# Powered stand-up mobility device

**Who needs it**
Rental firms supply people who cannot stand or walk unaided. They want a motorised device that takes a seated rider, raises them to standing, supports them and lets them drive. Units change riders often and get knocked about in vans.

**Rider and use**
- Rider up to 100 kg, 1.5 to 1.8 m tall, fitted without changing parts.
- Transfer from bed or wheelchair onto a seat no higher than 520 mm.
- Sitting to standing within 30 s, with no lifting by a helper.
- 4.5 km/h standing; 10 km per charge; ramps of 1:12; thresholds of 15 mm.
- Indoors and on dry paving.

**Limits**
- 600 units a year.
- Passes a 700 mm doorway and turns within a 1.5 m circle.
- At most 95 kg.
- 24 V supply, 500 W rated drive power.
- Support loads: seat 1,000 N, each knee 1,000 N, chest 500 N, each hand support 500 N, standing surface 1,200 N.

**Safety**
- Rider or helper can stop it even if the control electronics fail.
- A raised rider can be let down without power.
- On a level floor it must not tip, wherever on the seat the rider sits.
- Moving parts within reach keep the 25 mm finger gap of ISO 13854.

**Between rentals**
- Surfaces that touch the rider can be wiped with disinfectant.
- One technician swaps the battery in 10 minutes with hand tools.

**Cost**
Works cost under €3,500.

**Maker**
A medium-sized mobility equipment firm with its own assembly and welding. Its suppliers cover castings, forgings, machining, plastics, rubber, upholstery, sheet metal, extrusions, electronics and standard drive parts.

## Design

## What a 100 kg rider asks of it

The rider weighs 981 N. With an 85 kg machine, 185 kg moves, or 1,815 N. On a 1:12 ramp that pulls back with 1,815 × 0.083 = 151 N. Seated, the rider's weight lies well behind the feet; standing, it lies high. So there are two tipping cases: backwards when sitting down, and forwards when braking.

## Four choices that set the layout

| Choice | Taken | Alternative | Why it loses |
|---|---|---|---|
| Entry | From behind, seat reaching out over the castors | Chair that unfolds under the rider | Footrests about 0.8 m ahead of a rear axle sweep a 1.6 m circle |
| Seat drive | Actuator upright behind the column, with crank and link | Actuator straight onto the arm, 100 mm behind its pivot | Force is similar (393 N·m ÷ 0.1 m = 3.9 kN), but it stands further back, between the rider's calves |
| Drive wheels | 254 mm | 150 mm | On a 15 mm threshold the small wheel needs friction of 45/60 = 0.75, the large one 60/112 = 0.54 |
| Motors | Brushed gearmotors without encoders | Brushless hub motors with encoders | Cost; 4.5 km/h needs no finer speed control |

The driven wheels share one axle at the front, and two 127 mm castors trail behind. Their trail is short, 38 mm, so that they stand well back even when they lead. The machine turns about the middle of the axle. The castors then sweep about 0.67 m, and 0.745 m while they swing round.

## Raising the seat

One central arm pivots 400 mm above the floor and carries the seat hinge 297 mm out. It swings 73.6°. Two short drag links tip the pad further, so it ends level, with its top about 460 mm up.

At the bottom the rider sits 401 mm behind the arm's pivot: 981 N × 0.401 m = 393 N·m. The drag links lead part of that straight into the lift link, so I count height against stroke. There each millimetre of stroke lifts the rider 4.0 mm, which asks 981 N × 4.0 = 3.9 kN of a 6 kN actuator. Its 120 mm stroke at 5 mm/s takes 24 s. The self-locking screw holds the seat.

At the top the rod's lever falls to 70 mm. A rider who throws 1,000 N square into the middle of the raised pad puts about 430 N·m on the crank: 6.1 kN in the screw. At the pad's top edge the same push puts about 620 N·m there: 620 ÷ 0.07 = 8.9 kN. A screw that held only the 6 kN it lifts would miss both, so this actuator is specified to hold 10 kN.

The pivots use 12 mm hardened pins, in PTFE-lined bushes everywhere but at the actuator's foot. The crank turns between ears 26 mm clear of its plates, and its round heads cover the narrow part of the V beside the link.

A sprung red handle behind the right post pulls the actuator's quick release. The rider's weight then runs the screw back against a centrifugal brake, without power.

## Holding a standing rider

The knee pads bear on the upper shin, 200 to 410 mm above the mat, and slide 10 mm either way. The chest pad rides on an extruded column with 125 mm of powered travel. It covers 836 to 1,140 mm above the mat, which reaches to about the lowest ribs of a 1.8 m rider.

Acetal keys at two heights, 200 mm apart, guide the column. With the column up, 500 N at the chest acts 348 mm above the upper pair, which puts 500 × 548 ÷ 200 ÷ 2 = 685 N on each upper key. Shims of 0.5 to 2.5 mm take up the scatter of the welded posts.

Chest and knees together bend the posts at the footplate: 500 N × 1.06 m + 2,000 N × 0.35 m = 1,230 N·m. Two 40 × 40 × 4 tubes see about 106 MPa, even if the cheeks beside the lift take nothing. The handles are solid 22.2 mm bar; 500 N at the tip gives 127 MPa in the 18 mm spigot.

## Driving and stopping

Climbing with 2% rolling drag needs (151 + 36) N × 0.127 m ÷ 2 = 12 N·m a wheel; each gearmotor is rated at 22 and peaks at 44. At 3,000 rpm through 32:1, the wheel gives 4.5 km/h. Each wheel carries about 550 N, 31 mm outside the shaft's shoulder, or about 30 MPa at the keyway.

The spring-applied brakes give 2 × 32 N·m, or 504 N at the floor: 0.28 g. I estimate that the castors lift at 0.33 g, so a stronger brake would risk pitching the rider forward. Stop tests down the ramp with a leaning dummy must prove this thin margin; failing that, weaker brakes go in, as the ramp pulls with only 151 N. The stop button and the lever at the right grip each take the supply from the main relay's coil, the gate drivers and the brakes, so the drives stop and the brakes close without the controller.

## The frame as counterweight

The 95 kg limit leaves room for steel, and its weight helps when the rider sits down. Four 25 mm high tubes run lengthwise under a 4 mm footplate. With a rider on the back edge of the lowered seat the castors carry about 1.56 kN; over 0.476 m that is 740 N·m, or 61 MPa in the tubes alone.

## Materials and processes at 600 a year

| Pieces | Material | Process | What it asks of the shape |
|---|---|---|---|
| Plates, cheeks, lugs, crank, brackets | S355, some S235 and DC01 | Laser cut, some bent | Flat blanks, notches that locate the posts |
| Rails, posts, arm | S355 tube | Sawn, some drilled | Straight cuts, few mitres |
| Pins | 42CrMo4 | Turned, hardened, ground | Head one end, circlip the other |
| Column | 6063-T6 | Extruded, sawn | Guide grooves in the section |
| Collar, caps, handles | 6061-T6 | Milled or turned | Screwed joints |
| Guide keys | Acetal | Milled | One outline |
| Rims; hubs | A356; C45 | Gravity die cast; turned | Hub pressed in to take the key |
| Covers, knee shells | ABS | Injection moulded | 2.5 to 3 mm walls, draft, leaning shut-offs |
| Tyres | Natural rubber | Moulded | Airless, with two rings of holes |
| Body pads | Polyurethane foam | Moulded with its own skin | Rounded, no seams |

Laser cutting needs no press tools at this volume. The large covers carry bosses, notches and deep curves, which justify moulds.

Gearmotors, brakes, actuators, castors, battery, joystick and cable controls are bought.

## Wires through moving parts

The main board stands on an aluminium bridge in front of the posts. One cable climbs inside the column, with a loop for its travel. The lift's lead and release cable run to the actuator's swinging case. A second Bowden cable frees both wheel brakes, so a helper can push the machine.

## Building and servicing it

The frame is welded, reamed and coated first. Drives, column and lift follow, then electrics, covers, wheels, knee supports and head.

For the battery, the flap comes out, the front cover pulls off four studs and its light is unplugged. The pack is unplugged too, two screws free the clamp, and the pack lifts over the tray's lip and slides forward.

## Against the brief

- **100 kg, 30 s:** met; 24 s, 3.9 of 6 kN, or 4.8 kN with the rider on the seat's back edge.
- **Rider height:** to be tested; knee height is fixed.
- **Seat height:** met, 460 mm.
- **4.5 km/h, 1:12 ramp:** the motors can climb it, with 12 of their rated 22 N·m a wheel, but the ramp stays open until the stop tests are passed. Rated speed gives 4.49 km/h before the tyres flatten, so it is to be measured under load; if it falls short, the gears need a ratio below 32:1.
- **10 km, threshold, dry paving:** to be tested. The 360 Wh pack faces about 100 Wh of rolling work.
- **Doorway:** met; 583 mm with both castors swung out.
- **Turning circle:** met with the seat raised, by 10 mm. The castors' stems stand 644 mm from the middle of the axle, and the wheels reach 101 mm further while they swing round: 2 × 745 mm = 1.49 m. That is on the drawing only: if the turning centre wanders by 5 mm, the margin is gone. The circle must be measured; a shorter castor trail would gain room.
- **Mass:** 85 kg estimated, to be weighed.
- **24 V, 500 W:** met; two 250 W motors on a 24 V pack.
- **Knee, chest, hand and footplate loads:** under static load the posts stay below yield (106 of 355 MPa), and so do the handles (127 of about 240). The sharp shoulder of the handle's spigot still needs a radius and a fatigue calculation; knee brackets, post caps, column, chest plate and footplate are to be load-tested.
- **Seat load:** to be tested. With the seat raised, the screw takes 6.1 kN with the load at the pad's middle and 8.9 kN with it at the top edge, against a holding rating of 10. Such an actuator is probably dearer than one that holds only 6; a holding test must confirm it.
- **Stopping without the controller, lowering without power:** provided, to be tested.
- **Tipping:** to be tested. With the castors trailing, weight on the pad's back edge gives 981 N × 0.219 m = 215 N·m against an estimated 378. With them leading it gives 981 × 0.295 = 289 against 317. Castors with 48 mm of trail, on stems 18 mm further forward, would tip there: 317 against 294. The cure costs 8 mm of reach over a bed; a still longer base would break the turning circle. The controller also lowers the seat only after 200 mm of forward travel, which swings the castors back. That rule does not act when a helper pushes the machine or the red handle is used, and then only the thin margin of 28 N·m is left. A 100 kg dummy on the back edge, with the castors leading, must prove it.
- **Finger gap:** missed at the arm, which runs 4.4 mm from the cheeks, and at the drag links, which run 4 mm from the arm's lugs; arm and link have no shroud. A wipeable gaiter from the cheeks and the crank's ears to the seat must enclose them, the drag links and the crank, and fold without being caught.
- **Disinfecting:** missed at the straps' woven polyester, otherwise to be tested. The pads have closed skins; the webbing is harder to clean, though each strap comes off with one screw once the head shell is removed. It must change to a coated, wipeable kind, and so must the rider's belt, which isn't in the model yet.
- **Battery swap:** to be timed.
- **Knocks in vans:** not shown; covers, head and castors need impact and vibration tests.
- **Cost:** not costed; parts, labour and moulds must be added up against the €3,500 before release. Brushed motors, a single lift actuator and a laser-cut frame serve it.

## What comes next

1. Work out how the gaiter over arm and links folds, and draw it in, with the coated straps and belt, and a radius, checked for fatigue, at the handles' spigots. The model that follows does not have these yet, and its release waits for them.
2. Run all the tests named above on a machine so built, and add up its cost; release waits for these too.

design.py (build123d, millimetres) builds the pieces and their assembly, and ends with product, the parts list, where each made piece names the folder of its shop programs. Its other words: bodies: what moves as one, the first standing still; joins: how the copies of a body hold; joints: a tree, each at 0 in the pose drawn; stops: copies that meet at the end of a range; loops: pins that close a linkage; couples: gears, screws, belts and cables; rolls: how it runs on the floor; cables: drawn only; order: each copy with the way it comes from, and how far; show: about six seconds of the product at work; along: threaded on before the wire is fixed; carries: the load of its use; yearly: how many are made in a year; spec: the ratings, loads, sizes and flows of such a product; drives: what moves each axis; tools: tool points with their payload. Part 1 of 4:

FILE: design.py
import functools
import math

from build123d import *

# Standing mobility robot. x: to the rider's left, y: rearward from the drive axle, z: up from the floor.

SIDES = (1, -1)  # left, right
X, Y, Z = Vector(1, 0, 0), Vector(0, 1, 0), Vector(0, 0, 1)

# ---------------------------------------------------------------- Sizes
# Drive wheels; places along the axle count from the middle plane
WHEEL_R, TYRE_IN, TYRE_W, BEAD_R, BEAD_STEP = 127, 213, 48, 80, 4
TYRE_HOLES, TYRE_RINGS = 36, ((112, 13), (97, 9.5))  # holes in a ring; each ring's radius and hole size
HUB_COVER_R, HUB_FACE, HUB_WALL, DISH_R, DISH_DEEP = 88, 264, 2.5, 77, 2
STAR_FLOOR, STAR_TIP, STAR_WIDE, STAR_WAIST, STAR_TURN = 257, 66, 26, 33, -3
HUB_DISC_R, DISC_SCREW_R, HUB_PEG_R, PEG_D, HUB_BARB = 85, 48, 64, 4, (1.1, 1.2)
GATE_FLAT = HUB_COVER_R + 0.2  # a flat on the hub cover's barb keeps the gate's vestige off the tyre
RIM_WEB, RIM_HUB, RIM_HUB_D, RIM_WALL, RIM_END = (224, 231), (209, 233.5), 48, 5, 254
RIM_RIBS, RIB_D, TYRE_GRIP = 12, 5, 0.4  # ribs drive the tyre, which is stretched over the rim and squeezed by the hub disc
HUB_Z, HUB_SEAT, HUB_TIGHT, HUB_FLANGE, AXLE_WASHER = (206, 234), 32, 0.05, 38, (13, 35, 5)  # the steel hub in the rim
SHAFT_D, SHAFT_END, KEY_W, KEY_L, KEY_DEEP, KEYWAY = 20, 254, 6, 25, 3.5, 2.8  # DIN 6885 key on the gear motor's shaft
MOTOR_FACE, GEARBOX_D, MOTOR_D, MOTOR_UP, MOTOR_END, MOTOR_BOLTS, BRAKE_BOLTS, GLAND_X = 194, 76, 100, 26, 66, 35, 31, 122
GEARBOX_L, BRAKE_L, RELEASE_T, RELEASE_Z, RELEASE_SWING = 44, 30, 4, (-2, 83), 7  # the brake's release lever: its pivot and its eye over the axle
BRAKE_END = MOTOR_END - BRAKE_L

# Frame
UNDER, RAIL_H, TUBE_WALL, DECK_T, PLATE_T, THIN_T = 54, 25, 3, 4, 8, 5
DECK_Z = UNDER + RAIL_H + DECK_T
POST, POST_WALL, POST_X, POST_Y, POST_FOOT, POST_TOP = 40, 4, 86, 107, 66, 842
POST_FRONT, POST_BACK, POST_IN, POST_OUT = POST_Y - POST / 2, POST_Y + POST / 2, POST_X - POST / 2, POST_X + POST / 2
CROSS_W, RAIL_W, RAIL_X, MID_RAIL_W, REAR_CROSS_Y = 50, 60, 186, 40, 430  # under the footplate
DECK_EDGE = [(216, 143, 0), (256, 192, 4), (216, 451, 0)]  # the footplate's rim: behind the wheel, at the toes, at the heel
DECK_TAIL, RIM_H, MAT_T = [(142, 472, 0), (86, 528, 4)], 30, 2
EDGE_BREAK = 0.3  # chamfer on the cut edges of base plate, side rims and cheeks
TREAD, HEEL_STOP = [(54, 296), (57, 392), (83, 526)], (184, 433, 58, 8)
LEG_X, LEG_W, LEG_T, LEG_R, LEG_LEAN, LEG_Y, LEG_TOP, LEG_END, TRIM_T = 190, 60, 12, 12, 28, 467, 178, 631, 2
CASTOR_R, CASTOR_W, CASTOR_Y, TRAIL = 63.5, 32, 615, 38  # a short trail, so that a rider on the seat's back edge doesn't tip the machine when the castors lead
CHEEK_X = 38.4  # middle of each cheek plate
CHEEK_TOP, EAR_X, EAR_LAP = 410, CHEEK_X + PLATE_T, 32  # the crank's ears lap the cheeks outside, so the crank passes both by more than 25
BEAM_Z, BEAM_DEEP, BEAM_HALF, BEAM_MITRE, BEAM_TAP = 423, 30, 152, 38, 13  # knee beam
TIE_Z, TIE_GAP = 240, 21  # the column actuator's lower pin and its fork
COVER_SCREWS, SPINE_SCREWS, SHOULDER_SCREWS = [(135, 563), (146, 605)], [(250, 120), (260, 291)], [(30, 194), (72, 204)]
COVER_LUG_X = 96  # its outer face

# Column, collar and handles
COLUMN_W, COLUMN_FRONT, COLUMN_BACK, COLUMN_Z, COLUMN_LIFT = 70, 79, 135, (456, 1028), 125
GROOVE_W, GROOVE_DEEP, GUIDE_H, GUIDE_Z, GUIDE_SCREW, GUIDE_PLAY = 20, 8, 30, (596, 796), 7, 0.3
GUIDE_SHIM, GUIDE_W = 1.5, 28  # shims of 0.5 to 2.5, in steps of 0.25, are picked to suit the welded posts
COLUMN_RET = 230  # the column actuator, pin to pin, drawn in
CARRIER_SCREWS, SLEEVE = [(s * 15, z) for z in (968, 1018) for s in SIDES], (10, 1.5, 53)
VISOR_LINE, VISOR_T = [(COLUMN_FRONT, 958, 0), (COLUMN_FRONT, 989, 14), (52, 999, 0)], 2
GROMMET_D, GROMMET_Z = 12, (755, 540)  # the stop lever's cable enters and leaves the right post
COLLAR_WALL, COLLAR_H, CAP_TOP, CAP_SPIGOT, CAP_SCREW = 5, 30, 880, 28, 828
COLLAR_PLAY, FLOAT_HOLE = 1.6, 8  # for the weldment's scatter: room round the posts, and the holes of collar and lower cover, which float 1.5 under flanged M5 screws
HANDLE_Z, HANDLE_D, HANDLE_END, HANDLE_SPIGOT, GRIP_FROM, GRIP_END, GRIP_D = 865, 22.2, 252, (18, 24), 121, 258, 32
HANDLE_TAP, CAP_BORE = (8, 20), (14, 8)
LEVER_PIVOT, LEVER_SCREW = (-126, 46, 866), Vector(-POST_OUT - 8, POST_Y + 20, HANDLE_Z + 5)

# Lift: the arm's own sizes run along it from its pivot, and ahead of its middle
ARM_PIVOT, ARM_LEAN, ARM_W, ARM_H, ARM_TAIL, ARM_END = (342, 400), 13, 60, 30, 26, 272
ARM_LINK, ARM_HINGE, LUG_X = (231, 46), 297, 24  # to clear the drag links' pins
LINK_L, LINK_SLOPE, LINK_T, LINK_STOCK, LINK_EYE = 202, 32, 19, 20, 14  # link and seat spine are ground to their thickness
DRAG_R, DRAG_ANGLE, SEAT_HORN, DRAG_EYE, DRAG_X = 24, -47, 40, 11, 13.5
CRANK_PIVOT, CRANK_R, CRANK_ANGLE = (184, 510), 101, 41  # the crank stops more than 25 from the column, which spares fingers
GUARD_R, GUARD_ARC, GUARD_BLEND = 56, (-80, 58), 14  # the crank's head, round about the link's pin: it covers the link until that stands more than 25 from the crank's edge
LIFT_RET, LIFT_STROKE, LIFT_SLOPE = 295, 120, 85  # the lift actuator, drawn fully out
LIFT_ROD_D, LIFT_LUG = 20, (28, 49)
QUICK_PIVOT, QUICK_L, QUICK_SWING, QUICK_SIDE, QUICK_SEAT = 27, 40, 30, 28, 62  # the lever of its quick release, on the right of the gear case, and the seat of that cable's sheath
PIN_D, PIN_FIT, PIN_HEAD, CLIP_GROOVE, BUSH_D, HUB_D, SPACER, LEAD_IN = 12, 11.97, (18, 2.5), (11.5, 1.1), 14, 20, (16, 9), 0.5
PIN_SEAT = (12.04, 4.5)  # under a pin's head; it is pressed into its plate, so the pin turns only in its bushes
FORK_PLAY, LINK_PLAY = 1, 0.3  # room before the circlip: at the wide welded forks, and at the plates that a hub or a ground link spaces
HUB_L, HUB_COLLAR_D = ARM_W + 2 * TUBE_WALL, 30  # the arm's hub stands out by the leg of its welds
CRANK_HUB_L, CRANK_HUB_D = HUB_L + 2 * PLATE_T, 24
SEAT_LEAN, SEAT_THICK, SEAT_Z, SEAT_HALF, SEAT_NOTCH, SEAT_BEVEL = 10, 40, (-34, 234), (84, 114), (33, 22), 16
SEAT_SCREWS = [(s * 32, z) for z in (60, 180) for s in SIDES]

# Knee supports: their own sizes count from the middle of the bracket's rear face
KNEE_X, KNEE_TILT, STUB_D, STUB_L, STUB_SCREW, STUB_SINK = 146, 8, 28, 67, 7, 13.5
STUB_ACCESS = 14.5  # the stub's screws and their driver pass through shell and plate
BRACKET, SLOT_Z, KNEE_BOLT_X, KNEE_SLIDE, LIMITER_D = (66, 55), 20, 14, 10, 10
KNEE_CURVE = [(-110, 40, 0), (-42, 0, 40), (50, 0, 40), (152, 112, 0)]
KNEE_EDGE = [(-52, 56, 16), (50, 56, 20), (64, 46, 20), (102, 42, 28), (103, -30, 50), (72, -72, 50), (56, -141, 18), (-22, -141, 22), (-42, -50, 150)]
KNEE_PAD_T, KNEE_PAD_TIP = 18, 94
KNEE_PLATE, KNEE_WING = [(-30, 36, 6), (-30, -40, 30), (-16, -134, 6), (31, -134, 6), (31, -52, 0)], [(42, -52, 10), (62, -30, 10), (62, 28, 10), (42, 36, 10)]
KNEE_SCREWS, KNEE_HOLES = [(-9, -125), (25, -125)], [(-8, -64, 2.5), (22, -64, 2.5), (87, 6, 5), (88, -23, 5), (96, 9, 2.5), (96, -20, 2.5)]

# Head
CHEST_Y, CHEST_BEND, CHEST_SWEEP, CHEST_T, CHEST_PAD_T, CARRIER_T = 185, 80, 15, 5, 24, 6
CHEST_EDGE = [(78, 921, 18), (114, 967, 70), (211, 997, 14), (211, 1084, 16), (112, 1091, 150), (60, 1100, 150)]
CHEST_PLATE = [(90, 954, 0), (118, 982, 20), (176, 997, 0), (203, 1004, 6), (203, 1077, 6), (176, 1080, 0), (90, 1084, 0)]  # each wing
WING_PANEL, PANEL_STEP, PANEL_SLANT = [(70, 978, 14), (104, 978, 14), (122, 989, 40), (168, 1009, 22), (168, 1073, 14), (70, 1073, 14)], (14, 30), 30  # raised on each wing: its foot, and how far foot and face stand before the plate
HEAD_SCREWS, HEAD_SEAT, STRAP_BOLT = [(46, 1079), (183, 1072), (183, 1007)], 4, (195, 1039)
HEAD_HOLE = 4.8  # ISO 273 coarse for M4: it takes up the shell's shrinkage against the chest plate
NOSE_TOP, NOSE_SLOPE, NOTCH_Z, CONSOLE_TOP, STICK_Y, STICK_TOP = 1059, 5, 1005, 1077, 48, 1138
CONSOLE_SCREWS, STICK_SCREW, TAIL_Y = [(28, 92), (-28, 92)], 17, 112
GATE_LAND = (140, 1071.5)  # face and top of the land for the gate, at the foot of the console's rear wall
STOP_AT, STOP_WALL = (-72, 90, 1038), 3  # the stop button's seat in the right flank of the nose, under the rider's hand
STRAP_W, BUCKLE_AT, BUCKLE_BAR = 46, (254, 232, 950), 5

# Covers
WALL, GAP, DRAFT, HEM_Z, SHOULDER_END, LOWER_PULL = 3, 0.5, 1, 65, 207, 15
SHUT_OFF, OPENING_LEAN = 4, 3  # degrees that notches and the lower cover's opening lean from the pull, where the halves of their moulds shut on each other
BROW_Y, BROW_SINK = 68, 0.1  # from here back the front cover's edge rises straight, over the crest of the lower cover's brow
COVER_SPACER = (5.3, 14, 2)  # between motor plate and lower cover; 1 to 3 thick, picked to suit the weldment
SMILE = (69, 286, 266, 238)  # half width, height of the tips, and of the upper and lower edge in the middle
FLAP = (56, 548, 36, 78)  # middle y and z, width, height
CONTROL_DRUM, CONTROL_TURN = 13.2, 90  # of the two cable controls
FREEWHEEL_AT, FREEWHEEL_WALL = (-120, 136, 528), 2  # on the right side, over the knee arm
LOWERING_AT, LOWERING_WALL = (-100, 148, 700), 3  # behind the right post, under the rider's hand and in a helper's reach

# Electrics
BATTERY, TRAY_Z, TRAY_T, TRAY_FRONT = (148, 74, 140), 228, 2, 2
BRIDGE_Y, BRIDGE_HALF, BRIDGE_Z, BRIDGE_T = -22, 70, (384, 495, 576), POST_WALL
FRONT_STUDS, PILLARS, STUD_COLLAR, GROMMET_LIP = [(s * 51, z) for z in (394, 566) for s in SIDES], (35, 35, 15, 15), 3, 2
TRAY_SCREWS, BRIDGE_SCREWS, SOCKET_SCREWS, FOOT_SCREW_X = (250, 298), (398, 480), (514, 548), 90
MAIN_BOARD, MAIN_Z, MAIN_HOLES = (122, 152), 480, [(u, v) for v in (-71, 0, 71) for u in (-56, 56)]
HEAD_BOARD, HEAD_BOARD_AT, HEAD_HOLES = (36, 84), (57, 995), [(u, v) for v in (-38, 38) for u in (-14, 14)]
LIGHT_BOARD, LIGHT_AT, LIGHT_HOLES = (124, 44), (-64, 272), [(-24, 16), (24, 16)]
BOARD_T, STANDOFF = 1.6, 8
WHEEL_FET_Y, HEAT_BLOCK, HEAT_SCREW_X = -47, (28, 16, 6), 9  # behind the wheels' MOSFETs a gap pad and a block lead their heat into the bridge
SOCKET_X, CHARGE_Z, USB_Z, SOCKET_SCREW_X = 88, 564, 531, 76
CLAMP_Z, BATTERY_PLUG_Z, TRAY_LIP = 360, 340, 12
BATTERY_PAD, PAD_ROOM, BACK_PAD_Z = (100, 12, 6), 4, (270, 300)  # foam squeezed by a third holds the pack behind, in front and on top, and takes up the scatter of pack and bends
RESISTOR, RESISTOR_Y, RESISTOR_FOOT, RESISTOR_HOLES, RESISTOR_TAGS = (98, 27, 24), 10, (47.5, 3.5), (58, 37), 122  # the braking resistor, on the base plate
CABLE_CLIP, CLIP_LOOP, CLIP_BAND, CLIP_REACH = (-6, 518), 5, 1.2, 10.5  # a P-clip holds the fixed end of the head cable's loop
# Plugs on the main board: along its lower and upper edge, and up its left and right edge
LOWER_PLUGS, UPPER_PLUGS = {"right motor": -34, "battery": 0, "left motor": 34}, {"stop lever": -40, "head": -6, "USB": 16, "charger": 34}
SIDE_PLUGS = {"left brake": (1, -38), "right brake": (-1, -38), "lift": (1, -16), "column": (-1, -16), "light": (1, 24), "braking resistor": (-1, 10)}
HEAD_PLUGS, LIGHT_PLUG = {"stop button": 36, "joystick": 27, "keypad": 15, "head": 3}, 0


# ---------------------------------------------------------------- Places
def polar(origin, radius, angle):
    return (origin[0] + radius * math.cos(math.radians(angle)), origin[1] + radius * math.sin(math.radians(angle)))


def on_arm(along, ahead):
    return polar(polar(ARM_PIVOT, along, 90 - ARM_LEAN), ahead, 180 - ARM_LEAN)


def at(point, way):
    """The place of a screw, pin or bush whose axis points that way."""
    return Plane(origin=point, z_dir=way).location


def mid(pin, x=0):
    return Vector(x, *pin)


LINK_PIN, SEAT_PIN = on_arm(*ARM_LINK), on_arm(ARM_HINGE, 0)
CRANK_PIN, ROD_PIN = polar(LINK_PIN, LINK_L, 180 - LINK_SLOPE), polar(CRANK_PIVOT, CRANK_R, CRANK_ANGLE)
FOOT_PIN = polar(ROD_PIN, -LIFT_RET - LIFT_STROKE, LIFT_SLOPE)
DRAG_PIN, HORN_PIN = on_arm(*polar(ARM_LINK, DRAG_R, DRAG_ANGLE)), polar(SEAT_PIN, SEAT_HORN, 180 - SEAT_LEAN)
ARM = Pos(mid(ARM_PIVOT)) * Rot(-ARM_LEAN, 0, 0)
SEAT = Pos(mid(SEAT_PIN)) * Rot(-SEAT_LEAN, 0, 0)
AXLES = [Pos(0, 0, WHEEL_R) * Rot(0, 0, turn) for turn in (0, 180)]
WHEELS = [axle * Rot(STAR_TURN, 0, 0) * Rot(0, 90, 0) * Rot(0, 0, 180) for axle in AXLES]
KEY = Plane(origin=(SHAFT_D / 2 - KEY_DEEP, 0, sum(HUB_Z) / 2 - 0.5), x_dir=Z, z_dir=X).location
STUBS = [Pos(s * KNEE_X, POST_BACK + BEAM_DEEP, BEAM_Z) * Rot(KNEE_TILT, 0, 0) for s in SIDES]
KNEES = [stub * Pos(0, STUB_L + THIN_T, 0) for stub in STUBS]
STOP = Plane(origin=STOP_AT, x_dir=Y, z_dir=-X)
FREEWHEEL = Plane(origin=FREEWHEEL_AT, x_dir=Y, z_dir=-X)
LOWERING = Plane(origin=LOWERING_AT, x_dir=Y, z_dir=-X)
ACTUATOR = Plane(origin=mid(FOOT_PIN), x_dir=Y.rotate(Axis.X, LIFT_SLOPE - 90), z_dir=Y.rotate(Axis.X, LIFT_SLOPE))
NOSE_PLANE = Plane(origin=(0, 20, NOSE_TOP), x_dir=X, z_dir=Z.rotate(Axis.X, NOSE_SLOPE))


def nose_top(x, y):
    return (x, y, NOSE_TOP + (y - NOSE_PLANE.origin.Y) * math.tan(math.radians(NOSE_SLOPE)))


def chest_y(x):
    """The chest plate's front face."""
    return CHEST_Y + max(abs(x) - CHEST_BEND, 0) * math.tan(math.radians(CHEST_SWEEP))


def chest_normal(x):
    return (-Y).rotate(Axis.Z, math.copysign(CHEST_SWEEP, x) * (abs(x) > CHEST_BEND))


def leg_y(z, depth=0):
    """The slanted part of a rear leg, so far behind its front face."""
    return LEG_Y + (z - DECK_Z) * math.tan(math.radians(LEG_LEAN)) + depth / math.cos(math.radians(LEG_LEAN))


def facing(y):
    """A plane across the machine, with x and z as its sketch axes; its normal points forward."""
    return Plane(origin=(0, y, 0), x_dir=X, z_dir=-Y)


# ---------------------------------------------------------------- Sketches and features
def rounded(corners):
    """A face through corners (u, v) or (u, v, radius)."""
    points = [Vector(c[0], c[1]) for c in corners]
    ends, edges = [], []
    for k, corner in enumerate(corners):
        a, b = (points[k - 1] - points[k]).normalized(), (points[(k + 1) % len(points)] - points[k]).normalized()
        radius, half = (*corner, 0)[2], math.radians(a.get_angle(b)) / 2
        ends.append([points[k] + way * radius / math.tan(half) for way in (a, b)] if radius else [points[k]] * 2)
        if k:
            edges.append(Edge.make_line(ends[k - 1][1], ends[k][0]))
        if radius:
            edges.append(Edge.make_three_point_arc(ends[k][0], points[k] + (a + b).normalized() * radius * (1 / math.sin(half) - 1), ends[k][1]))
    face = Face(Wire([*edges, Edge.make_line(ends[-1][1], ends[0][0])]))
    return face if face.normal_at().Z > 0 else -face


def mirrored(corners):
    return [*corners, *[(-c[0], *c[1:]) for c in corners[::-1]]]


def oblong(w, h, radius):
    return rounded(mirrored([(w / 2, -h / 2, radius), (w / 2, h / 2, radius)]))


def belt(circles):
    """A face bounded by circles (u, v, radius), anticlockwise, and their tangents; a negative radius is an inside corner."""
    ways, edges = [], []
    for (u, v, r), (p, q, s) in zip(circles, circles[1:] + circles[:1]):
        ways.append(math.degrees(math.atan2(q - v, p - u) - math.acos((r - s) / math.hypot(p - u, q - v))))
    for k, circle in enumerate(circles):
        after, radius = circles[(k + 1) % len(circles)], circle[2]
        sweep = (ways[k] - ways[k - 1]) % 360 - 360 * (radius < 0)
        if radius:
            edges.append(Edge.make_three_point_arc(*[polar(circle, radius, ways[k - 1] + sweep * f) for f in (0, 0.5, 1)]))
        edges.append(Edge.make_line(polar(circle, radius, ways[k]), polar(after, after[2], ways[k])))
    return Face(Wire(edges))


def strip(line, near, far):
    """The band between two parallels of a line through (u, v, radius); they count to its left."""
    sides = []
    for offset in (near, far):
        side = []
        for k, (u, v, radius) in enumerate(line):
            ways = [Vector(q[0] - p[0], q[1] - p[1]).normalized() for p, q in zip(line[max(k - 1, 0):k + 1], line[max(k - 1, 0) + 1:k + 2])]
            a, b = Z.cross(ways[0]), Z.cross(ways[-1])
            point = Vector(u, v) + (a + b) * offset / (1 + a.dot(b))
            side.append((point.X, point.Y, radius and max(radius - offset * math.copysign(1, a.cross(b).Z), 0)))
        sides.append(side)
    return rounded(sides[0] + sides[1][::-1])


def prism(face, plane, start, end, taper=0):
    """A face laid on a plane and drawn from start to end along its normal."""
    with BuildPart() as part:
        with BuildSketch(plane.offset(start)):
            add(face)
        extrude(amount=end - start, taper=taper)
    return part.part


def plate(face, thickness, holes=(), plane=Plane.XY, lead_in=0):
    """A flat piece about its middle plane, with holes (u, v, diameter); those for pins and bushes take the lead-in."""
    with BuildPart() as part:
        with BuildSketch(plane):
            add(face)
            for u, v, d in holes:
                with Locations((u, v)):
                    Circle(d / 2, mode=Mode.SUBTRACT)
        extrude(amount=thickness / 2, both=True)
        if lead_in:
            chamfer([edge for edge in part.edges() if edge.is_closed and round(2 * edge.radius, 2) in (PIN_D, BUSH_D)], lead_in)
    return part.part


def turned(profile):
    """A round piece about z, from its half section (radius, z) or (radius, z, fillet)."""
    with BuildPart() as part:
        with BuildSketch(Plane.XZ):
            add(rounded(profile))
        revolve(axis=Axis.Z)
    return part.part


def tube(w, h, wall, plane, start, end):
    with BuildPart() as part:
        with BuildSketch(plane.offset(start)):
            RectangleRounded(w, h, 1.5 * wall)
            RectangleRounded(w - 2 * wall, h - 2 * wall, wall / 2, mode=Mode.SUBTRACT)
        extrude(amount=end - start)
    return part.part


def block(x0, x1, y0, y1, z0, z1):
    return Solid.make_box(abs(x1 - x0), abs(y1 - y0), abs(z1 - z0), Plane((min(x0, x1), min(y0, y1), min(z0, z1))))


def peg(point, way, d, length, draft=0):
    """A cylinder from a point that way; with draft it widens."""
    plane = Plane(origin=point, z_dir=way)
    return Solid.make_cone(d / 2, d / 2 + length * math.tan(math.radians(draft)), length, plane) if draft else Solid.make_cylinder(d / 2, length, plane)


def drilled(body, holes):
    """The body with holes (mouth, way, diameter, depth)."""
    with BuildPart() as part:
        add(body)
        add([peg(*hole) for hole in holes], mode=Mode.SUBTRACT)
    return part.part

# ---------------------------------------------------------------- Sculpted bodies
def both_sides(rows):
    """Rows whose first corner lies on the middle plane, completed by their mirror image."""
    return [[*row, *[(-x, y, z) for x, y, z in row[:0:-1]]] for row in rows]


def level(z, *corners):
    return [(x, y, z) for x, y in corners]


def upright(x, *corners):
    return [(x, y, z) for y, z in corners]


def faired(rows, pitch):
    """Rows at even steps, on curves that pass through the given ones and never overshoot them."""
    flat = [[v for corner in row for v in corner] for row in rows]
    steps = [sum(map(math.dist, a, b)) / len(a) for a, b in zip(rows, rows[1:])]
    rates = [[(v - u) / h for u, v in zip(a, b)] for a, b, h in zip(flat, flat[1:], steps)]
    slopes = [rates[0], *([2 * p * q / (p + q) if p * q > 0 else 0 for p, q in zip(a, b)] for a, b in zip(rates, rates[1:])), rates[-1]]
    out, count = [], max(round(sum(steps) / pitch), 24)
    for i in range(count + 1):
        s, k = i * sum(steps) / count, 0
        while k < len(steps) - 1 and s > steps[k]:
            s, k = s - steps[k], k + 1
        t, h = s / steps[k], steps[k]
        out.append([(1 + 2 * t) * (1 - t) ** 2 * a + t * (1 - t) ** 2 * h * p + t * t * (3 - 2 * t) * b + t * t * (t - 1) * h * q for a, b, p, q in zip(flat[k], flat[k + 1], slopes[k], slopes[k + 1])])
    for _ in range(2):
        out[1:-1] = [[(a + 2 * b + c) / 4 for a, b, c in zip(*three)] for three in zip(out, out[1:], out[2:])]
    return [[Vector(*row[i:i + 3]) for i in range(0, len(row), 3)] for row in out]


def outline(corners, blends):
    """A closed outline through corners, each blended over its own length."""
    edges, ends = [], []
    for k, (corner, blend) in enumerate(zip(corners, blends)):
        ways = [corners[k - 1] - corner, corners[(k + 1) % len(corners)] - corner]
        ends.append([corner + way * (blend / (way.length ** 4 + (blend / 0.47) ** 4) ** 0.25) for way in ways])
    for k, corner in enumerate(corners):
        if blends[k]:
            edges.append(Edge.make_bezier(ends[k][0], corner, ends[k][1]))
        edges.append(Edge.make_line(ends[k][1], ends[(k + 1) % len(corners)][0]))
    return Wire(edges)


def skin(rows, blends, wall=0.0, pitch=12):
    """A smooth solid lofted through rows of corners; with wall, the same body so much smaller all round."""
    net, wires = faired(rows, pitch), []
    blends = [*blends, *blends[:0:-1]] if len(blends) < len(rows[0]) else blends
    for k, row in enumerate(net):
        before, after, middle = net[max(k - 1, 0)], net[min(k + 1, len(net) - 1)], sum(row, Vector()) / len(row)
        face = sum(((a - middle).cross(b - middle) for a, b in zip(row, row[1:] + row[:1])), Vector()).normalized()
        sense = math.copysign(1, face.dot(sum(after, Vector()) - sum(before, Vector())))
        corners, lengths = [], []
        for i, corner in enumerate(row):
            along, sides = after[i] - before[i], (corner - row[i - 1], row[(i + 1) % len(row)] - corner)
            a, b = (side.cross(along).normalized() * sense for side in sides)
            shift = (a + b) * (-wall / (1 + a.dot(b)))
            if k in (0, len(net) - 1):
                shift += face * (wall * sense * (-1 if k else 1) - shift.dot(face))
            corners.append(corner + shift)
            lengths.append(blends[i] and blends[i] - wall * (a - b).length / (a + b).length * math.copysign(1, sides[0].cross(sides[1]).dot(face)))
        wires.append(outline(corners, lengths))
    return Solid.make_loft(wires)


def across(rows):
    """Rows from the middle plane outward, completed by their mirror image."""
    return [*[[(-x, y, z) for x, y, z in row] for row in rows[:0:-1]], *rows]


@functools.cache
def front_body(wall=0.0):
    return skin(both_sides(FRONT_ROWS), FRONT_BLENDS, wall, 4.5)


@functools.cache
def lower_body(wall=0.0):
    return skin(across(LOWER_ROWS), LOWER_BLENDS, wall, 4)


def moulding(outer, room, trims=(), notches=(), bosses=(), windows=(), side_holes=()):
    """A moulded shell: its outer body, trimmed, hollowed round its bosses, and opened."""
    with BuildPart() as part:
        add(outer)
        for cutter in (*trims, *notches, room.cut(*bosses) if bosses else room, *windows, *side_holes):
            add(cutter, mode=Mode.SUBTRACT)
    return part.part


# Front cover: middle, front corner, flank, side and tail of each row, from below the chin to the crown.
FRONT_BLENDS = (45, 45, 45, 45, 0)
FRONT_ROWS = [
    level(135, (0, -118), (76, -106), (116, -56), (122, 30), (130, 220)),
    [(0, -118, 168), (76, -106, 176), (116, -56, 205), (122, 30, 245), (130, 220, 250)],
    [(0, -118, 200), (76, -106, 212), (115, -56, 258), (121, 30, 310), (129, 220, 315)],
    [(0, -96, 214), (80, -90, 228), (111, -52, 282), (120, 30, 335), (129, 220, 340)],
    [(0, -90, 248), (83, -86, 258), (109, -48, 312), (119, 30, 360), (128, 220, 365)],
    level(420, (0, -78), (82, -74), (106, -38), (116, 34), (127, 220)),
    level(540, (0, -68), (81, -64), (101, -28), (108, 40), (120, 220)),
    level(610, (0, -57), (77, -53), (94, -16), (99, 48), (110, 220)),
    level(647, (0, -30), (70, -26), (85, 6), (89, 62), (99, 230)),
    level(669, (0, 22), (56, 25), (69, 50), (73, 92), (83, 250)),
    level(677, (0, 78), (42, 80), (54, 98), (59, 130), (67, 270)),
    level(681, (0, 135), (34, 137), (46, 152), (52, 180), (60, 300)),
]
# Lower cover: hem, belly, brow, shoulder, heel and skirt of each row, from the middle to the wheel.
LOWER_BLENDS = (0, 50, 60, 40, 22, 0)
LOWER_ROWS = [
    upright(0, (-124, 30), (-141, 108), (-87, 236), (84, 300), (122, 262), (186, 30)),
    upright(66, (-119, 30), (-135, 108), (-82, 238), (84, 294), (122, 258), (186, 30)),
    [(106, -112, 30), (118, -124, 112), (128, -66, 240), (128, 84, 276), (128, 122, 250), (128, 186, 30)],
    [(134, -103, 30), (150, -110, 118), (172, -60, 232), (174, 80, 258), (174, 120, 238), (174, 184, 30)],
    [(141, -98, 30), (156, -100, 118), (177, -54, 221), (179, 77, 249), (179, 119, 230), (179, 180, 30)],
    upright(194, (-69, 30), (-86, 118), (-50, 210), (75, 241), (117, 223), (176, 30)),
    upright(222, (-56, 30), (-73, 118), (-44, 200), (72, 226), (112, 210), (168, 30)),
]
# Rear cover, left half: front, chamfer, side corner, waist, spine corner and middle of each row, from the deck up.
REAR_BLENDS = (0, 4, 14, 10, 34, 0, 0)
REAR_ROWS = [
    level(60, (96, 50), (131, 99), (131, 171), (52, 177), (50, 286), (-60, 291), (-60, 50)),
    level(330, (94, 50), (129, 99), (129, 171), (62, 177), (50, 286), (-60, 291), (-60, 50)),
    level(480, (90, 50), (124, 101), (124, 169), (62, 177), (50, 282), (-60, 287), (-60, 50)),
    level(582, (86, 50), (121, 106), (121, 163), (60, 175), (50, 270), (-60, 275), (-60, 50)),
    level(626, (76, 50), (106, 100), (104, 141), (51, 161), (48, 228), (-60, 233), (-60, 50)),
    level(637, (40, 50), (74, 95), (72, 128), (28, 146), (25, 204), (-60, 209), (-60, 50)),
    level(643, (-10, 50), (12, 92), (10, 122), (-20, 138), (-22, 188), (-70, 192), (-70, 50)),
]
# Knee-arm shroud, from inside the rear cover to its tip: the corners of its chamfered section.
SHROUD_BLENDS = (7, 7, 7, 7, 7, 7)
SHROUD_ROWS = [
    upright(106, (92, 366), (92, 486), (104, 502), (165, 502), (165, 346), (104, 346)),
    [(119, 94, 374), (116, 94, 478), (121, 106, 494), (121, 164.8, 494), (125, 164.8, 354), (125, 106, 354)],
    [(125, 99, 392), (123, 99, 461), (126, 111, 473), (126, 164.6, 473), (130, 164.6, 377), (130, 111, 377)],
    [(133, 105, 405), (132, 105, 451), (134, 117, 464), (134, 164.4, 464), (138, 164.4, 389), (138, 117, 389)],
    upright(148, (115, 409), (115, 448), (127, 462), (164, 462), (164, 394), (127, 394)),
    upright(175, (134, 411), (134, 446), (145, 461), (163.4, 461), (163.4, 397), (145, 397)),
    upright(184, (144, 415), (144, 442), (152, 455), (163, 455), (163, 402), (152, 402)),
]
# Head: crest, foot of the crest, brow, visor, cheek, chin and rear lower corner of each row, from the middle round the nose to the wing's tip.
HEAD_BLENDS = (0, 8, 6, 14, 20, 16, 0)
HEAD_ROWS = [
    [(0, 204, 1103), nose_top(0, 164), nose_top(0, 18), (0, 26, 1008), (0, 64, 948), (0, 108, 931), (0, 204, 927)],
    [(30, 204, 1103), nose_top(30, 164), nose_top(38, 21), (36, 28, 1008), (42, 65, 948), (36, 108, 931), (30, 204, 927)],
    [(45, 204, 1103), nose_top(45, 164), nose_top(57, 29), (55, 36, 1008), (62, 69, 948), (52, 110, 931), (45, 204, 927)],
    [(56, 204, 1103), nose_top(56, 164), nose_top(68, 52), (66, 58, 1008), (69, 86, 948), (59, 120, 931), (54, 204, 927)],
    [(68, 204, 1102), nose_top(68, 164), nose_top(78, 104), (76, 106, 1008), (75, 122, 948), (65, 142, 932), (63, 204, 928)],
    [(80, 205, 1101), nose_top(80, 166), nose_top(87, 140), (85, 141, 1008), (81, 147, 950), (73, 164, 935), (73, 205, 929)],
    [(98, 209, 1098), (98, 173, 1073), (100, 156, 1069), (99, 156, 1010), (95, 159, 962), (90, 175, 951), (90, 207, 938)],
    [(122, 216, 1095), (122, 187, 1076), (122, 175, 1071), (122, 175, 1026), (121, 176, 982), (119, 189, 976), (119, 215, 969)],
    upright(150, (224, 1092), (195, 1077), (184, 1072), (184, 1040), (184, 994), (198, 986), (224, 976)),
    upright(172, (230, 1090), (201, 1077), (190, 1072), (190, 1042), (190, 1003), (203, 994), (230, 981)),
    upright(202, (238, 1087), (211, 1075), (201, 1069), (201, 1042), (201, 1016), (211, 1006), (238, 990)),
    upright(211, (242, 1082), (218, 1071), (208, 1066), (208, 1042), (208, 1019), (218, 1011), (242, 996)),
    upright(215, (270, 1076), (250, 1066), (240, 1061), (240, 1042), (240, 1024), (250, 1018), (270, 1008)),
]


# ---------------------------------------------------------------- Welded frame
def resistor_holes():
    return [(u * RESISTOR_HOLES[0] / 2, v * RESISTOR_HOLES[1] / 2) for v in SIDES for u in SIDES]


def make_base_plate():
    half = MOTOR_FACE + PLATE_T
    with BuildSketch() as sketch:
        add(rounded(mirrored([(96, -96, 60), (166, -66, 20), (half, -30, 0), (half, POST_BACK, 0)])))
        with Locations(*[(s * POST_X, POST_BACK) for s in SIDES]):
            RectangleRounded(POST + 0.4, 2 * POST + 0.4, POST_WALL, mode=Mode.SUBTRACT)  # notches locate the posts
    return plate(sketch.face(), PLATE_T, [(x, RESISTOR_Y + y, 4) for x, y in resistor_holes()])


def motor_bolts():
    return [(u * MOTOR_BOLTS, WHEEL_R + v * MOTOR_BOLTS) for v in SIDES for u in SIDES]


def make_motor_plate():
    edge = rounded([(-47, POST_FOOT), (POST_BACK, POST_FOOT), (POST_BACK, 110, 20), (90, 216, 14), (18, 203, 30), (-47, 172, 16)])
    holes = [(0, WHEEL_R, GEARBOX_D + 0.4), (86, 118, 40), *[(*bolt, 9) for bolt in motor_bolts()], *[(*screw, 5) for screw in SHOULDER_SCREWS]]
    return plate(edge, PLATE_T, holes, Plane.YZ)


def make_front_cross_tube():
    return tube(CROSS_W, RAIL_H, TUBE_WALL, Plane.YZ, -RAIL_X - RAIL_W / 2, RAIL_X + RAIL_W / 2)


def make_rear_cross_tube():
    return tube(CROSS_W, RAIL_H, TUBE_WALL, Plane.YZ, -RAIL_X + RAIL_W / 2, RAIL_X - RAIL_W / 2)


def make_middle_rail():
    return tube(MID_RAIL_W, RAIL_H, TUBE_WALL, Plane.XZ, -POST_BACK - CROSS_W, CROSS_W / 2 - REAR_CROSS_Y)


def make_side_rail():
    with BuildPart() as rail:
        add(tube(RAIL_W, RAIL_H, TUBE_WALL, Plane.XZ, -POST_BACK - CROSS_W, -LEG_Y - 20))
        split(bisect_by=Plane(origin=(0, leg_y(UNDER + RAIL_H / 2), 0), z_dir=(-Y).rotate(Axis.X, -LEG_LEAN)))  # mitred for the leg
    return rail.part


def make_footplate():
    heel, seat, notch = DECK_EDGE[-1][0], leg_y(DECK_Z - DECK_T), LEG_X - LEG_W / 2 - 0.5
    return plate(rounded(mirrored([(heel, POST_BACK, 0), *DECK_EDGE, (heel, seat, 0), (notch, seat, 0), (notch, DECK_TAIL[0][1], 0), *DECK_TAIL])), DECK_T)


def make_side_rim():
    return plate(strip(DECK_EDGE, -DECK_T, 0), RIM_H)


def make_tail_rim():
    return plate(strip(mirrored(DECK_TAIL), -DECK_T, 0), RIM_H)


def leg_line(foot):
    return [(leg_y(foot), foot, 0), (leg_y(LEG_TOP), LEG_TOP, LEG_R + LEG_T), (LEG_END, LEG_TOP, 0)]


def make_rear_leg():
    return drilled(plate(strip(leg_line(UNDER), -LEG_T, 0), LEG_W, plane=Plane.YZ), [((0, CASTOR_Y, LEG_TOP), -Z, 12, LEG_T)])  # M12 for the castor's stem


def make_leg_trim():
    return plate(strip(leg_line(DECK_Z + 1), 0, TRIM_T), LEG_W, plane=Plane.YZ)


def post_holes(side):
    """Mouth, way, diameter and depth of each hole of a post."""
    inward, face = -side * X, POST / 2
    guides = [z + s * GUIDE_SCREW for z in GUIDE_Z for s in SIDES]
    fronts = [(FOOT_SCREW_X, z) for z in (*TRAY_SCREWS, CLAMP_Z, *BRIDGE_SCREWS)] + [(SOCKET_SCREW_X, z) for z in SOCKET_SCREWS if side > 0]
    return dict(clear=[*[((side * face, 0, z), inward, 10, POST_WALL) for z in guides], *[((-side * face, 0, z), -inward, 5.5, POST_WALL) for z in guides], ((0, face, CAP_SCREW), -Y, 6.6, POST_WALL),
                       *[((s * -face, 0, z), s * X, GROMMET_D, POST_WALL) for s, z in zip(SIDES, GROMMET_Z) if side < 0]],
                tapped=[*[((side * (x - POST_X), -face, z), Y, 4, POST_WALL) for x, z in fronts], ((0, face, GUIDE_Z[1]), -Y, 5, POST_WALL)])


def post(side):
    holes = post_holes(side)
    return drilled(tube(POST, POST, POST_WALL, Plane.XY, POST_FOOT - PLATE_T, POST_TOP), holes["clear"] + holes["tapped"])


def make_post_left():
    return post(1)


def make_post_right():
    return post(-1)


def make_cheek():
    back, low = POST_BACK + BEAM_DEEP, BEAM_Z - POST / 2
    edge = belt([(POST_BACK + 8, DECK_Z, 0), (272, DECK_Z, 0), (286, 358, -14), (*ARM_PIVOT, 28), (back, CHEEK_TOP, 0), (back, low, 0), (POST_BACK + 8, low, 0)])
    with BuildSketch() as sketch:
        add(edge)
        add(rounded([(172, 215, 18), (228, 215, 18), (228, 365, 18), (172, 365, 18)]), mode=Mode.SUBTRACT)
    return plate(sketch.face(), PLATE_T, [*[(*pin, PIN_D) for pin in (ARM_PIVOT, FOOT_PIN)], *[(*screw, 4) for screw in SPINE_SCREWS]], Plane.YZ, LEAD_IN)


def make_crank_ear():  # hooks over the knee beam, which locates it
    back, high, foot = POST_BACK + BEAM_DEEP, BEAM_Z + POST / 2, CHEEK_TOP - EAR_LAP
    edge = belt([(back, foot, 0), (204, foot + 10, 10), (*CRANK_PIVOT, 28), (POST_BACK + 8, high, 0), (back, high, 0)])
    return plate(edge, PLATE_T, [(*CRANK_PIVOT, PIN_D)], Plane.YZ, LEAD_IN)


def make_lowering_lug():  # carries the emergency lowering control
    _, y, z = LOWERING_AT
    return plate(belt([(POST_BACK, z - 24, 0), (y, z, 17), (POST_BACK, z + 24, 0)]), LOWERING_WALL, [(y, z, 16.3)], Plane.YZ)


def stub_screws(stub):
    return [(stub * Pos(0, STUB_L + THIN_T, s * STUB_SCREW)).position for s in SIDES]


def beam_holes():
    way = (-Y).rotate(Axis.X, KNEE_TILT)
    return [(screw + way * (POST_BACK + BEAM_DEEP - screw.Y) / way.Y - way * 0.5, way, 6, BEAM_TAP) for stub in STUBS for screw in stub_screws(stub)]


def make_knee_beam():
    middle = Vector(0, POST_BACK + BEAM_DEEP / 2, BEAM_Z)
    with BuildPart() as beam:
        with Locations(middle):
            Box(4 * BEAM_HALF, BEAM_DEEP, POST)
        for s in SIDES:
            split(bisect_by=Plane(origin=middle + X * s * BEAM_HALF, z_dir=(-s * X).rotate(Axis.Z, -s * BEAM_MITRE)))
    return drilled(beam.part, beam_holes())


def make_post_tie():
    return plate(rounded(mirrored([(POST_IN, -30, 0), (POST_IN, 11, 0)])), THIN_T, [(0, 0, 6.2)], Plane.XZ)


def make_cover_lug():
    low, top = COVER_SCREWS
    return plate(belt([(POST_BACK, low[1] - 10, 0), (*low, 7), (*top, 6.5), (POST_BACK, top[1] + 6.5, 0)]), PLATE_T, [(*screw, 4) for screw in COVER_SCREWS], Plane.YZ)


def make_foot_mat():
    return plate(rounded([(246, 190, 6), (213, HEEL_STOP[1] - 5, 4), (150, HEEL_STOP[1] - 5), (150, 463, 4), (88, 523, 2), (TREAD[1][0] + 1, TREAD[1][1]), (TREAD[0][0] + 1, 190, 6)]), MAT_T)


def make_centre_tread():
    return plate(rounded(mirrored([(x, y, r) for (x, y), r in zip(TREAD, (6, 100, 6))])), 3 * MAT_T)


def make_heel_stop():
    return plate(oblong(*HEEL_STOP[2:], 1.5), 5 * MAT_T)


# ---------------------------------------------------------------- Drive wheels, about the axle as z
TYRE_OUT, TYRE_LIP = TYRE_IN + TYRE_W, STAR_FLOOR - HUB_WALL + TYRE_GRIP


def rim_section(stock=0):
    """With stock round the flange, on the hub's faces and in its bore, it is the casting."""
    hub, barrel, bore = RIM_HUB_D / 2, BEAD_R - RIM_WALL, HUB_SEAT / 2 - 1.5 * stock
    lead = [(bore + 0.5, RIM_HUB[1]), (bore, RIM_HUB[1] - 0.5), (bore, RIM_HUB[0] + 0.5), (bore + 0.5, RIM_HUB[0])]
    cored = [(bore + 0.5, RIM_HUB[1] + stock), (bore, RIM_WEB[0]), (bore + 0.5, RIM_HUB[0] - stock)]
    return [(hub - 1, RIM_HUB[0] - stock), (hub - 0.4, RIM_WEB[0], 3), (barrel + 0.4, RIM_WEB[0], 3), (barrel + 1.2, TYRE_IN), (HUB_COVER_R + 0.8 * stock, TYRE_IN), (HUB_COVER_R + stock, TYRE_IN + BEAD_STEP),
            (BEAD_R + 0.6, TYRE_IN + BEAD_STEP, 1.6), (BEAD_R - 0.4, RIM_END), (barrel + 1.2, RIM_END), (barrel + 0.4, RIM_WEB[1], 3), (hub - 0.6, RIM_WEB[1], 3), (hub - 1, RIM_HUB[1] + stock), *(cored if stock else lead)]


def between_lobes(radius):
    return [polar((0, 0), radius, 60 + 120 * k) for k in range(3)]


def rim_ribs(d, top, foot):
    return [peg((*polar((0, 0), BEAD_R - 0.5, 360 * (k + 0.5) / RIM_RIBS), top), -Z, d, top - foot, 1.5) for k in range(RIM_RIBS)]


def rim_body(stock=0):
    with BuildPart() as rim:
        add(turned(rim_section(stock)))
        add([peg((*spot, STAR_FLOOR - HUB_WALL), -Z, 11, STAR_FLOOR - HUB_WALL - RIM_WEB[1] + 1, 3) for spot in between_lobes(DISC_SCREW_R)])
        fillet([edge for edge in rim.edges(Select.NEW) if abs(edge.center().Z - RIM_WEB[1]) < 0.01], 2)
        add(rim_ribs(RIB_D, RIM_END - 2, TYRE_IN + BEAD_STEP - 1))
    return rim.part


def rim_holes():
    return [((*spot, STAR_FLOOR - HUB_WALL), -Z, 4, 14) for spot in between_lobes(DISC_SCREW_R)]


def make_rim():
    return drilled(rim_body(), rim_holes())


def make_wheel_hub():  # knurled and pressed into the rim; it takes the key and the nut's force
    (inner, outer), bore, seat = HUB_Z, SHAFT_D / 2, (HUB_SEAT + HUB_TIGHT) / 2
    with BuildPart() as hub:
        add(turned([(bore + LEAD_IN, inner), (HUB_FLANGE / 2, inner), (HUB_FLANGE / 2, RIM_HUB[0]), (seat, RIM_HUB[0]), (seat, outer - LEAD_IN), (seat - LEAD_IN, outer), (bore + LEAD_IN, outer), (bore, outer - LEAD_IN), (bore, inner + LEAD_IN)]))
        add(block(0, bore + KEYWAY, -KEY_W / 2, KEY_W / 2, *HUB_Z), mode=Mode.SUBTRACT)
    return hub.part


def make_tyre():
    seat, crown, step = HUB_COVER_R + 0.3, TYRE_W / 2 - 1, TYRE_OUT - BEAD_STEP
    groove = [(seat, step + HUB_BARB[1] + 0.3), (seat + HUB_BARB[0], step + HUB_BARB[1] + 0.3), (seat + HUB_BARB[0], step)]  # for the hub cover's barb
    with BuildPart() as tyre:
        add(turned([(BEAD_R + 0.6 - TYRE_GRIP, TYRE_IN + BEAD_STEP, 2), (seat, TYRE_IN + BEAD_STEP), (seat, TYRE_IN, 2), (WHEEL_R, TYRE_IN, crown), (WHEEL_R, TYRE_OUT, crown), (seat, TYRE_OUT, 2), *groove,
                    (HUB_DISC_R + 0.4, step), (HUB_DISC_R + 0.3, TYRE_LIP), (BEAD_R - 0.4 - TYRE_GRIP, TYRE_LIP)]))
        add(rim_ribs(RIB_D + 0.1, RIM_END - 1.5, TYRE_IN), mode=Mode.SUBTRACT)
        with BuildSketch(Plane.XY.offset(TYRE_IN)):
            for k, (radius, d) in enumerate(TYRE_RINGS):
                with PolarLocations(radius, TYRE_HOLES, start_angle=180 * k / TYRE_HOLES):
                    Circle(d / 2)
        extrude(amount=TYRE_W, mode=Mode.SUBTRACT)
    return tyre.part

def hub_cover_section():
    floor, skirt, (out, high) = HUB_FACE - DISH_DEEP, TYRE_OUT - BEAD_STEP, HUB_BARB
    barb = [(HUB_COVER_R + out, skirt), (HUB_COVER_R + out - 0.1, skirt + high), (HUB_COVER_R, skirt + high)]  # snaps into the tyre
    return [(0, floor - HUB_WALL), (DISH_R - 5, floor - HUB_WALL), (DISH_R + 1, HUB_FACE - HUB_WALL), (HUB_COVER_R - 2.4, HUB_FACE - HUB_WALL, 1), (HUB_COVER_R - 2.2, skirt), *barb,
            (HUB_COVER_R - 0.3, HUB_FACE, 3), (DISH_R, HUB_FACE, 6), (DISH_R - 6, floor, 6), (0, floor)]


def star():
    corners = []
    for angle in (0, 120, 240):
        tip = polar((0, 0), STAR_TIP, angle)
        corners += [(*polar(tip, s * STAR_WIDE / 2, angle + 90), 3) for s in (-1, 1)] + [(*polar((0, 0), STAR_WAIST, angle + 60), 80)]
    return corners


def make_hub_cover():
    back = HUB_FACE - DISH_DEEP - HUB_WALL
    with BuildPart() as cover:
        add(turned(hub_cover_section()))
        split(bisect_by=Plane.YZ.offset(GATE_FLAT), keep=Keep.BOTTOM)
        add(prism(grown(star(), 1.4), Plane.XY, STAR_FLOOR, back + 1))  # lip round the window
        add(prism(grown(star(), 0.2), Plane.XY, HUB_FACE, STAR_FLOOR, 3), mode=Mode.SUBTRACT)
        add([peg((*spot, STAR_FLOOR - 4), Z, PEG_D, back - STAR_FLOOR + 5) for spot in between_lobes(HUB_PEG_R)])  # clock it on the disc
    return cover.part


def make_hub_disc():  # the rim's outer flange, which shows through the cover's window
    holes = [(*spot, d) for radius, d in ((DISC_SCREW_R, 4.5), (HUB_PEG_R, PEG_D + 0.4)) for spot in between_lobes(radius)]
    return plate(Circle(HUB_DISC_R).face(), HUB_WALL, holes, Plane.XY.offset(STAR_FLOOR - HUB_WALL / 2))


# ---------------------------------------------------------------- Column, collar and handles
def column_section():
    half, deep, wall = COLUMN_W / 2, (COLUMN_BACK - COLUMN_FRONT) / 2, 3
    with BuildSketch() as section:
        add(rounded(mirrored([(half, -deep, 4), (half, -GROOVE_W / 2, 1), (half - GROOVE_DEEP, -GROOVE_W / 2, 0.5), (half - GROOVE_DEEP, GROOVE_W / 2, 0.5), (half, GROOVE_W / 2, 1), (half, deep, 4)])))
        room = [(2.5, wall - deep, 1), (half - wall, wall - deep, 1.5), (half - wall, -GROOVE_W / 2 - wall, 1), (half - GROOVE_DEEP - wall, -GROOVE_W / 2 - wall, 3)]
        for s in SIDES:
            add(rounded([(s * u, v, r) for u, v, r in room] + [(s * u, -v, r) for u, v, r in room[::-1]]), mode=Mode.SUBTRACT)
        Circle(13.3)
        Circle(10.3, mode=Mode.SUBTRACT)  # takes the actuator's rod
    return section.face()


def column_holes():
    front, deep = COLUMN_FRONT - POST_Y, COLUMN_BACK - COLUMN_FRONT
    return [((0, front, TIE_Z + COLUMN_RET), Y, 6.2, deep), *[hole for x, z in CARRIER_SCREWS for hole in (((x, front, z), Y, 6.6, 3), ((x, front + deep, z), -Y, SLEEVE[0] + 0.2, deep - 12))]]


def make_column():
    return drilled(prism(column_section(), Plane.XY, *COLUMN_Z), column_holes())


def make_column_sleeve():  # keeps the carrier's screws from crushing the column
    d, wall, length = SLEEVE
    return turned([(d / 2 - wall, 0), (d / 2, 0), (d / 2, length), (d / 2 - wall, length)])


def make_column_visor():
    return drilled(plate(strip(VISOR_LINE, 0, VISOR_T), COLUMN_W, plane=Plane.YZ), [((x, COLUMN_FRONT, z), -Y, 6.6, VISOR_T) for x, z in CARRIER_SCREWS[:2]])


def guide_outline():
    nose, half = COLUMN_W / 2 - GROOVE_DEEP + GUIDE_PLAY, GROOVE_W / 2 - GUIDE_PLAY
    side = [(nose, half, 1), (40, half, 8), (48, GUIDE_W / 2, 3), (POST_IN - GUIDE_SHIM, GUIDE_W / 2, 1)]
    return rounded([(u, -v, r) for u, v, r in side] + side[::-1])


def guide_holes():
    return [((POST_IN - GUIDE_SHIM, 0, s * GUIDE_SCREW), -X, 5, 20) for s in SIDES]


def make_guide_key():
    return drilled(plate(guide_outline(), GUIDE_H), guide_holes())


def make_guide_shim():
    return plate(oblong(GUIDE_W, GUIDE_H, 2), GUIDE_SHIM, [(0, s * GUIDE_SCREW, 5.5) for s in SIDES], Plane.YZ)


def collar_outlines():
    front, back, out, half = POST_FRONT - COLLAR_WALL, POST_BACK + COLLAR_WALL, POST_OUT + COLLAR_WALL + 1, COLUMN_W / 2
    ahead, beside = POST_FRONT - COLLAR_PLAY, POST_OUT + COLLAR_PLAY
    outside = [(half + 4, COLUMN_FRONT - 6, 2), (half + 9, front - 5, 5), (POST_X - 5, front - 5, 2), (POST_X, front, 5), (out, front, 3), (out, back, 3), (half + 15, back, 5), (half + 6, COLUMN_BACK + 6, 3)]
    inside = [(half + 2.5, COLUMN_FRONT - COLLAR_PLAY, 4.5), (half + 2.5, ahead, 1), (beside, ahead, 4.5), (beside, POST_BACK, 4.5), (half + 2.5, POST_BACK, 1), (half + 2.5, COLUMN_BACK + COLLAR_PLAY, 4.5)]
    return rounded(mirrored(outside)), rounded(mirrored(inside))


def collar_holes():
    return [((s * POST_X, POST_BACK + COLLAR_WALL, 0), -Y, FLOAT_HOLE, COLLAR_WALL) for s in SIDES]


def make_collar():
    outside, inside = collar_outlines()
    return drilled(plate(outside - inside, COLLAR_H), collar_holes())


def cap_outline():
    return rounded(mirrored([(POST / 2, POST_TOP, 0), (POST / 2, CAP_TOP, 13)]))


def cap_spigot():
    inside = POST - 2 * POST_WALL - 0.6
    return oblong(inside, inside, 4)


def make_post_cap():
    half = POST / 2
    with BuildPart() as cap:
        add(plate(cap_outline(), POST, plane=Plane.YZ))
        add(prism(cap_spigot(), Plane.XY, POST_TOP - CAP_SPIGOT, POST_TOP))
        chamfer(cap.edges().group_by(Axis.Z)[0], 2 * LEAD_IN)
        add(peg((half, 0, HANDLE_Z), -X, HANDLE_SPIGOT[0] + 2 * LEAD_IN, 2 * LEAD_IN, -45), mode=Mode.SUBTRACT)
    return drilled(cap.part, [((half, 0, HANDLE_Z), -X, HANDLE_SPIGOT[0], HANDLE_SPIGOT[1] + 0.5), ((half, 0, HANDLE_Z), -X, 9, POST), ((-half, 0, HANDLE_Z), X, *CAP_BORE), ((0, half, CAP_SCREW), -Y, 6, POST)])


def handle_section():
    r, spigot, end = HANDLE_D / 2, HANDLE_SPIGOT[0] / 2 - 0.02, HANDLE_END - POST_OUT
    return [(0, -HANDLE_SPIGOT[1]), (spigot - 0.5, -HANDLE_SPIGOT[1]), (spigot, 0.5 - HANDLE_SPIGOT[1]), (spigot, 0), (r, 0), (r, end - 1), (r - 1, end), (0, end)]


def make_handle():  # 22.2 for a standard handlebar grip
    return drilled(turned(handle_section()), [((0, 0, -HANDLE_SPIGOT[1]), Z, *HANDLE_TAP)])


# ---------------------------------------------------------------- Lift
def make_crank_plate():
    throat, crest, tip = (polar(CRANK_PIN, GUARD_R, angle) for angle in (GUARD_ARC[0], 0, GUARD_ARC[1]))
    with BuildSketch() as sketch:
        with BuildLine():
            ThreePointArc(throat, crest, tip)
            Line(tip, throat)
        make_face()
        add(belt([(*CRANK_PIVOT, 22), (*ROD_PIN, 15), (*throat, 0), (*tip, 0), (*CRANK_PIN, 15)]))
        fillet([sketch.vertices().sort_by_distance(corner)[0] for corner in (throat, tip)], GUARD_BLEND)
    return plate(sketch.face(), THIN_T, [(*CRANK_PIVOT, CRANK_HUB_D + 0.4), (*ROD_PIN, PIN_D), (*CRANK_PIN, PIN_D)], Plane.YZ, LEAD_IN)


def pivot_hub(d, length, *collar):
    half, bore = length / 2, BUSH_D / 2
    return turned([(bore + LEAD_IN, -half), (d / 2, -half), *collar, (d / 2, half), (bore + LEAD_IN, half), (bore, half - LEAD_IN), (bore, LEAD_IN - half)])


def make_pivot_hub():
    return pivot_hub(HUB_D, HUB_L)


def make_crank_hub():  # its collar spaces the crank's plates
    shoulder = DRAG_X - THIN_T / 2
    return pivot_hub(CRANK_HUB_D, CRANK_HUB_L, (CRANK_HUB_D / 2, -shoulder), (HUB_COLLAR_D / 2, -shoulder), (HUB_COLLAR_D / 2, shoulder), (CRANK_HUB_D / 2, shoulder))


def link_pins():
    return [(0, 0), (LINK_L, 0), polar((0, 0), DRAG_R, DRAG_ANGLE - ARM_LEAN + LINK_SLOPE - 90)]


def make_lift_link(thickness=LINK_T):
    low, top, drag = link_pins()
    edge = belt([(*drag, LINK_EYE - 2), (30, -30, -12), (*top, LINK_EYE), (LINK_L - 24, 18, -12), (26, 14, -12), (*low, LINK_EYE)])
    return plate(edge, thickness, [(*pin, BUSH_D) for pin in link_pins()], lead_in=LEAD_IN)


def make_drag_link():
    length = math.dist(DRAG_PIN, HORN_PIN)
    return plate(belt([(0, 0, DRAG_EYE), (length, 0, DRAG_EYE)]), THIN_T, [(0, 0, PIN_D), (length, 0, PIN_D)], lead_in=LEAD_IN)


def arm_holes():
    return [((s * ARM_W / 2, 0, 0), -s * X, HUB_D + 0.1, TUBE_WALL) for s in SIDES]


def make_arm_tube():
    return drilled(tube(ARM_W, ARM_H, TUBE_WALL, Plane.XY, -ARM_TAIL, ARM_END), arm_holes())


def make_arm_lug():
    face, link = -ARM_H / 2, (-ARM_LINK[1], ARM_LINK[0])
    edge = belt([(face, 222, 0), (face, ARM_END, 0), (13, ARM_END, 0), (0, ARM_HINGE, 14), (-26, ARM_HINGE, 10), (*link, 12)])
    return plate(edge, PLATE_T, [(*link, PIN_D), (0, ARM_HINGE, PIN_D)], Plane.YZ, LEAD_IN)


def make_arm_doubler():
    return plate(rounded(mirrored([(22, 24, 4), (22, 124, 15)])), 3, plane=Plane.XZ)


def make_seat_spine(thickness=LINK_T):
    edge = belt([(-SEAT_HORN, 0, 13), (0, 0, 13), (16, 26, 12), (14, 186, 4), (6, 190, 0), (-4, 23, -10)])
    return plate(edge, thickness, [(0, 0, BUSH_D), (-SEAT_HORN, 0, BUSH_D)], Plane.YZ, LEAD_IN)


def make_seat_plate():
    return plate(rounded(mirrored([(46, 44, 8), (46, 196, 8)])), THIN_T, [(*screw, 5.5) for screw in SEAT_SCREWS], Plane.XZ)


def seat_outline(inset, deep=SEAT_NOTCH[1]):
    (low, top), (narrow, wide), notch = SEAT_Z, SEAT_HALF, SEAT_NOTCH[0]
    return grown(mirrored([(notch, deep, 16), (notch, low, 16), (narrow, low + 12, 22), (wide - 4, 150, 400), (wide, top, 24), (20, top + 5, 300)]), -inset)


def make_seat_pan():
    return plate(seat_outline(SEAT_BEVEL / 2 + 2, 9), THIN_T, [(*screw, 5) for screw in SEAT_SCREWS], Plane.XZ)
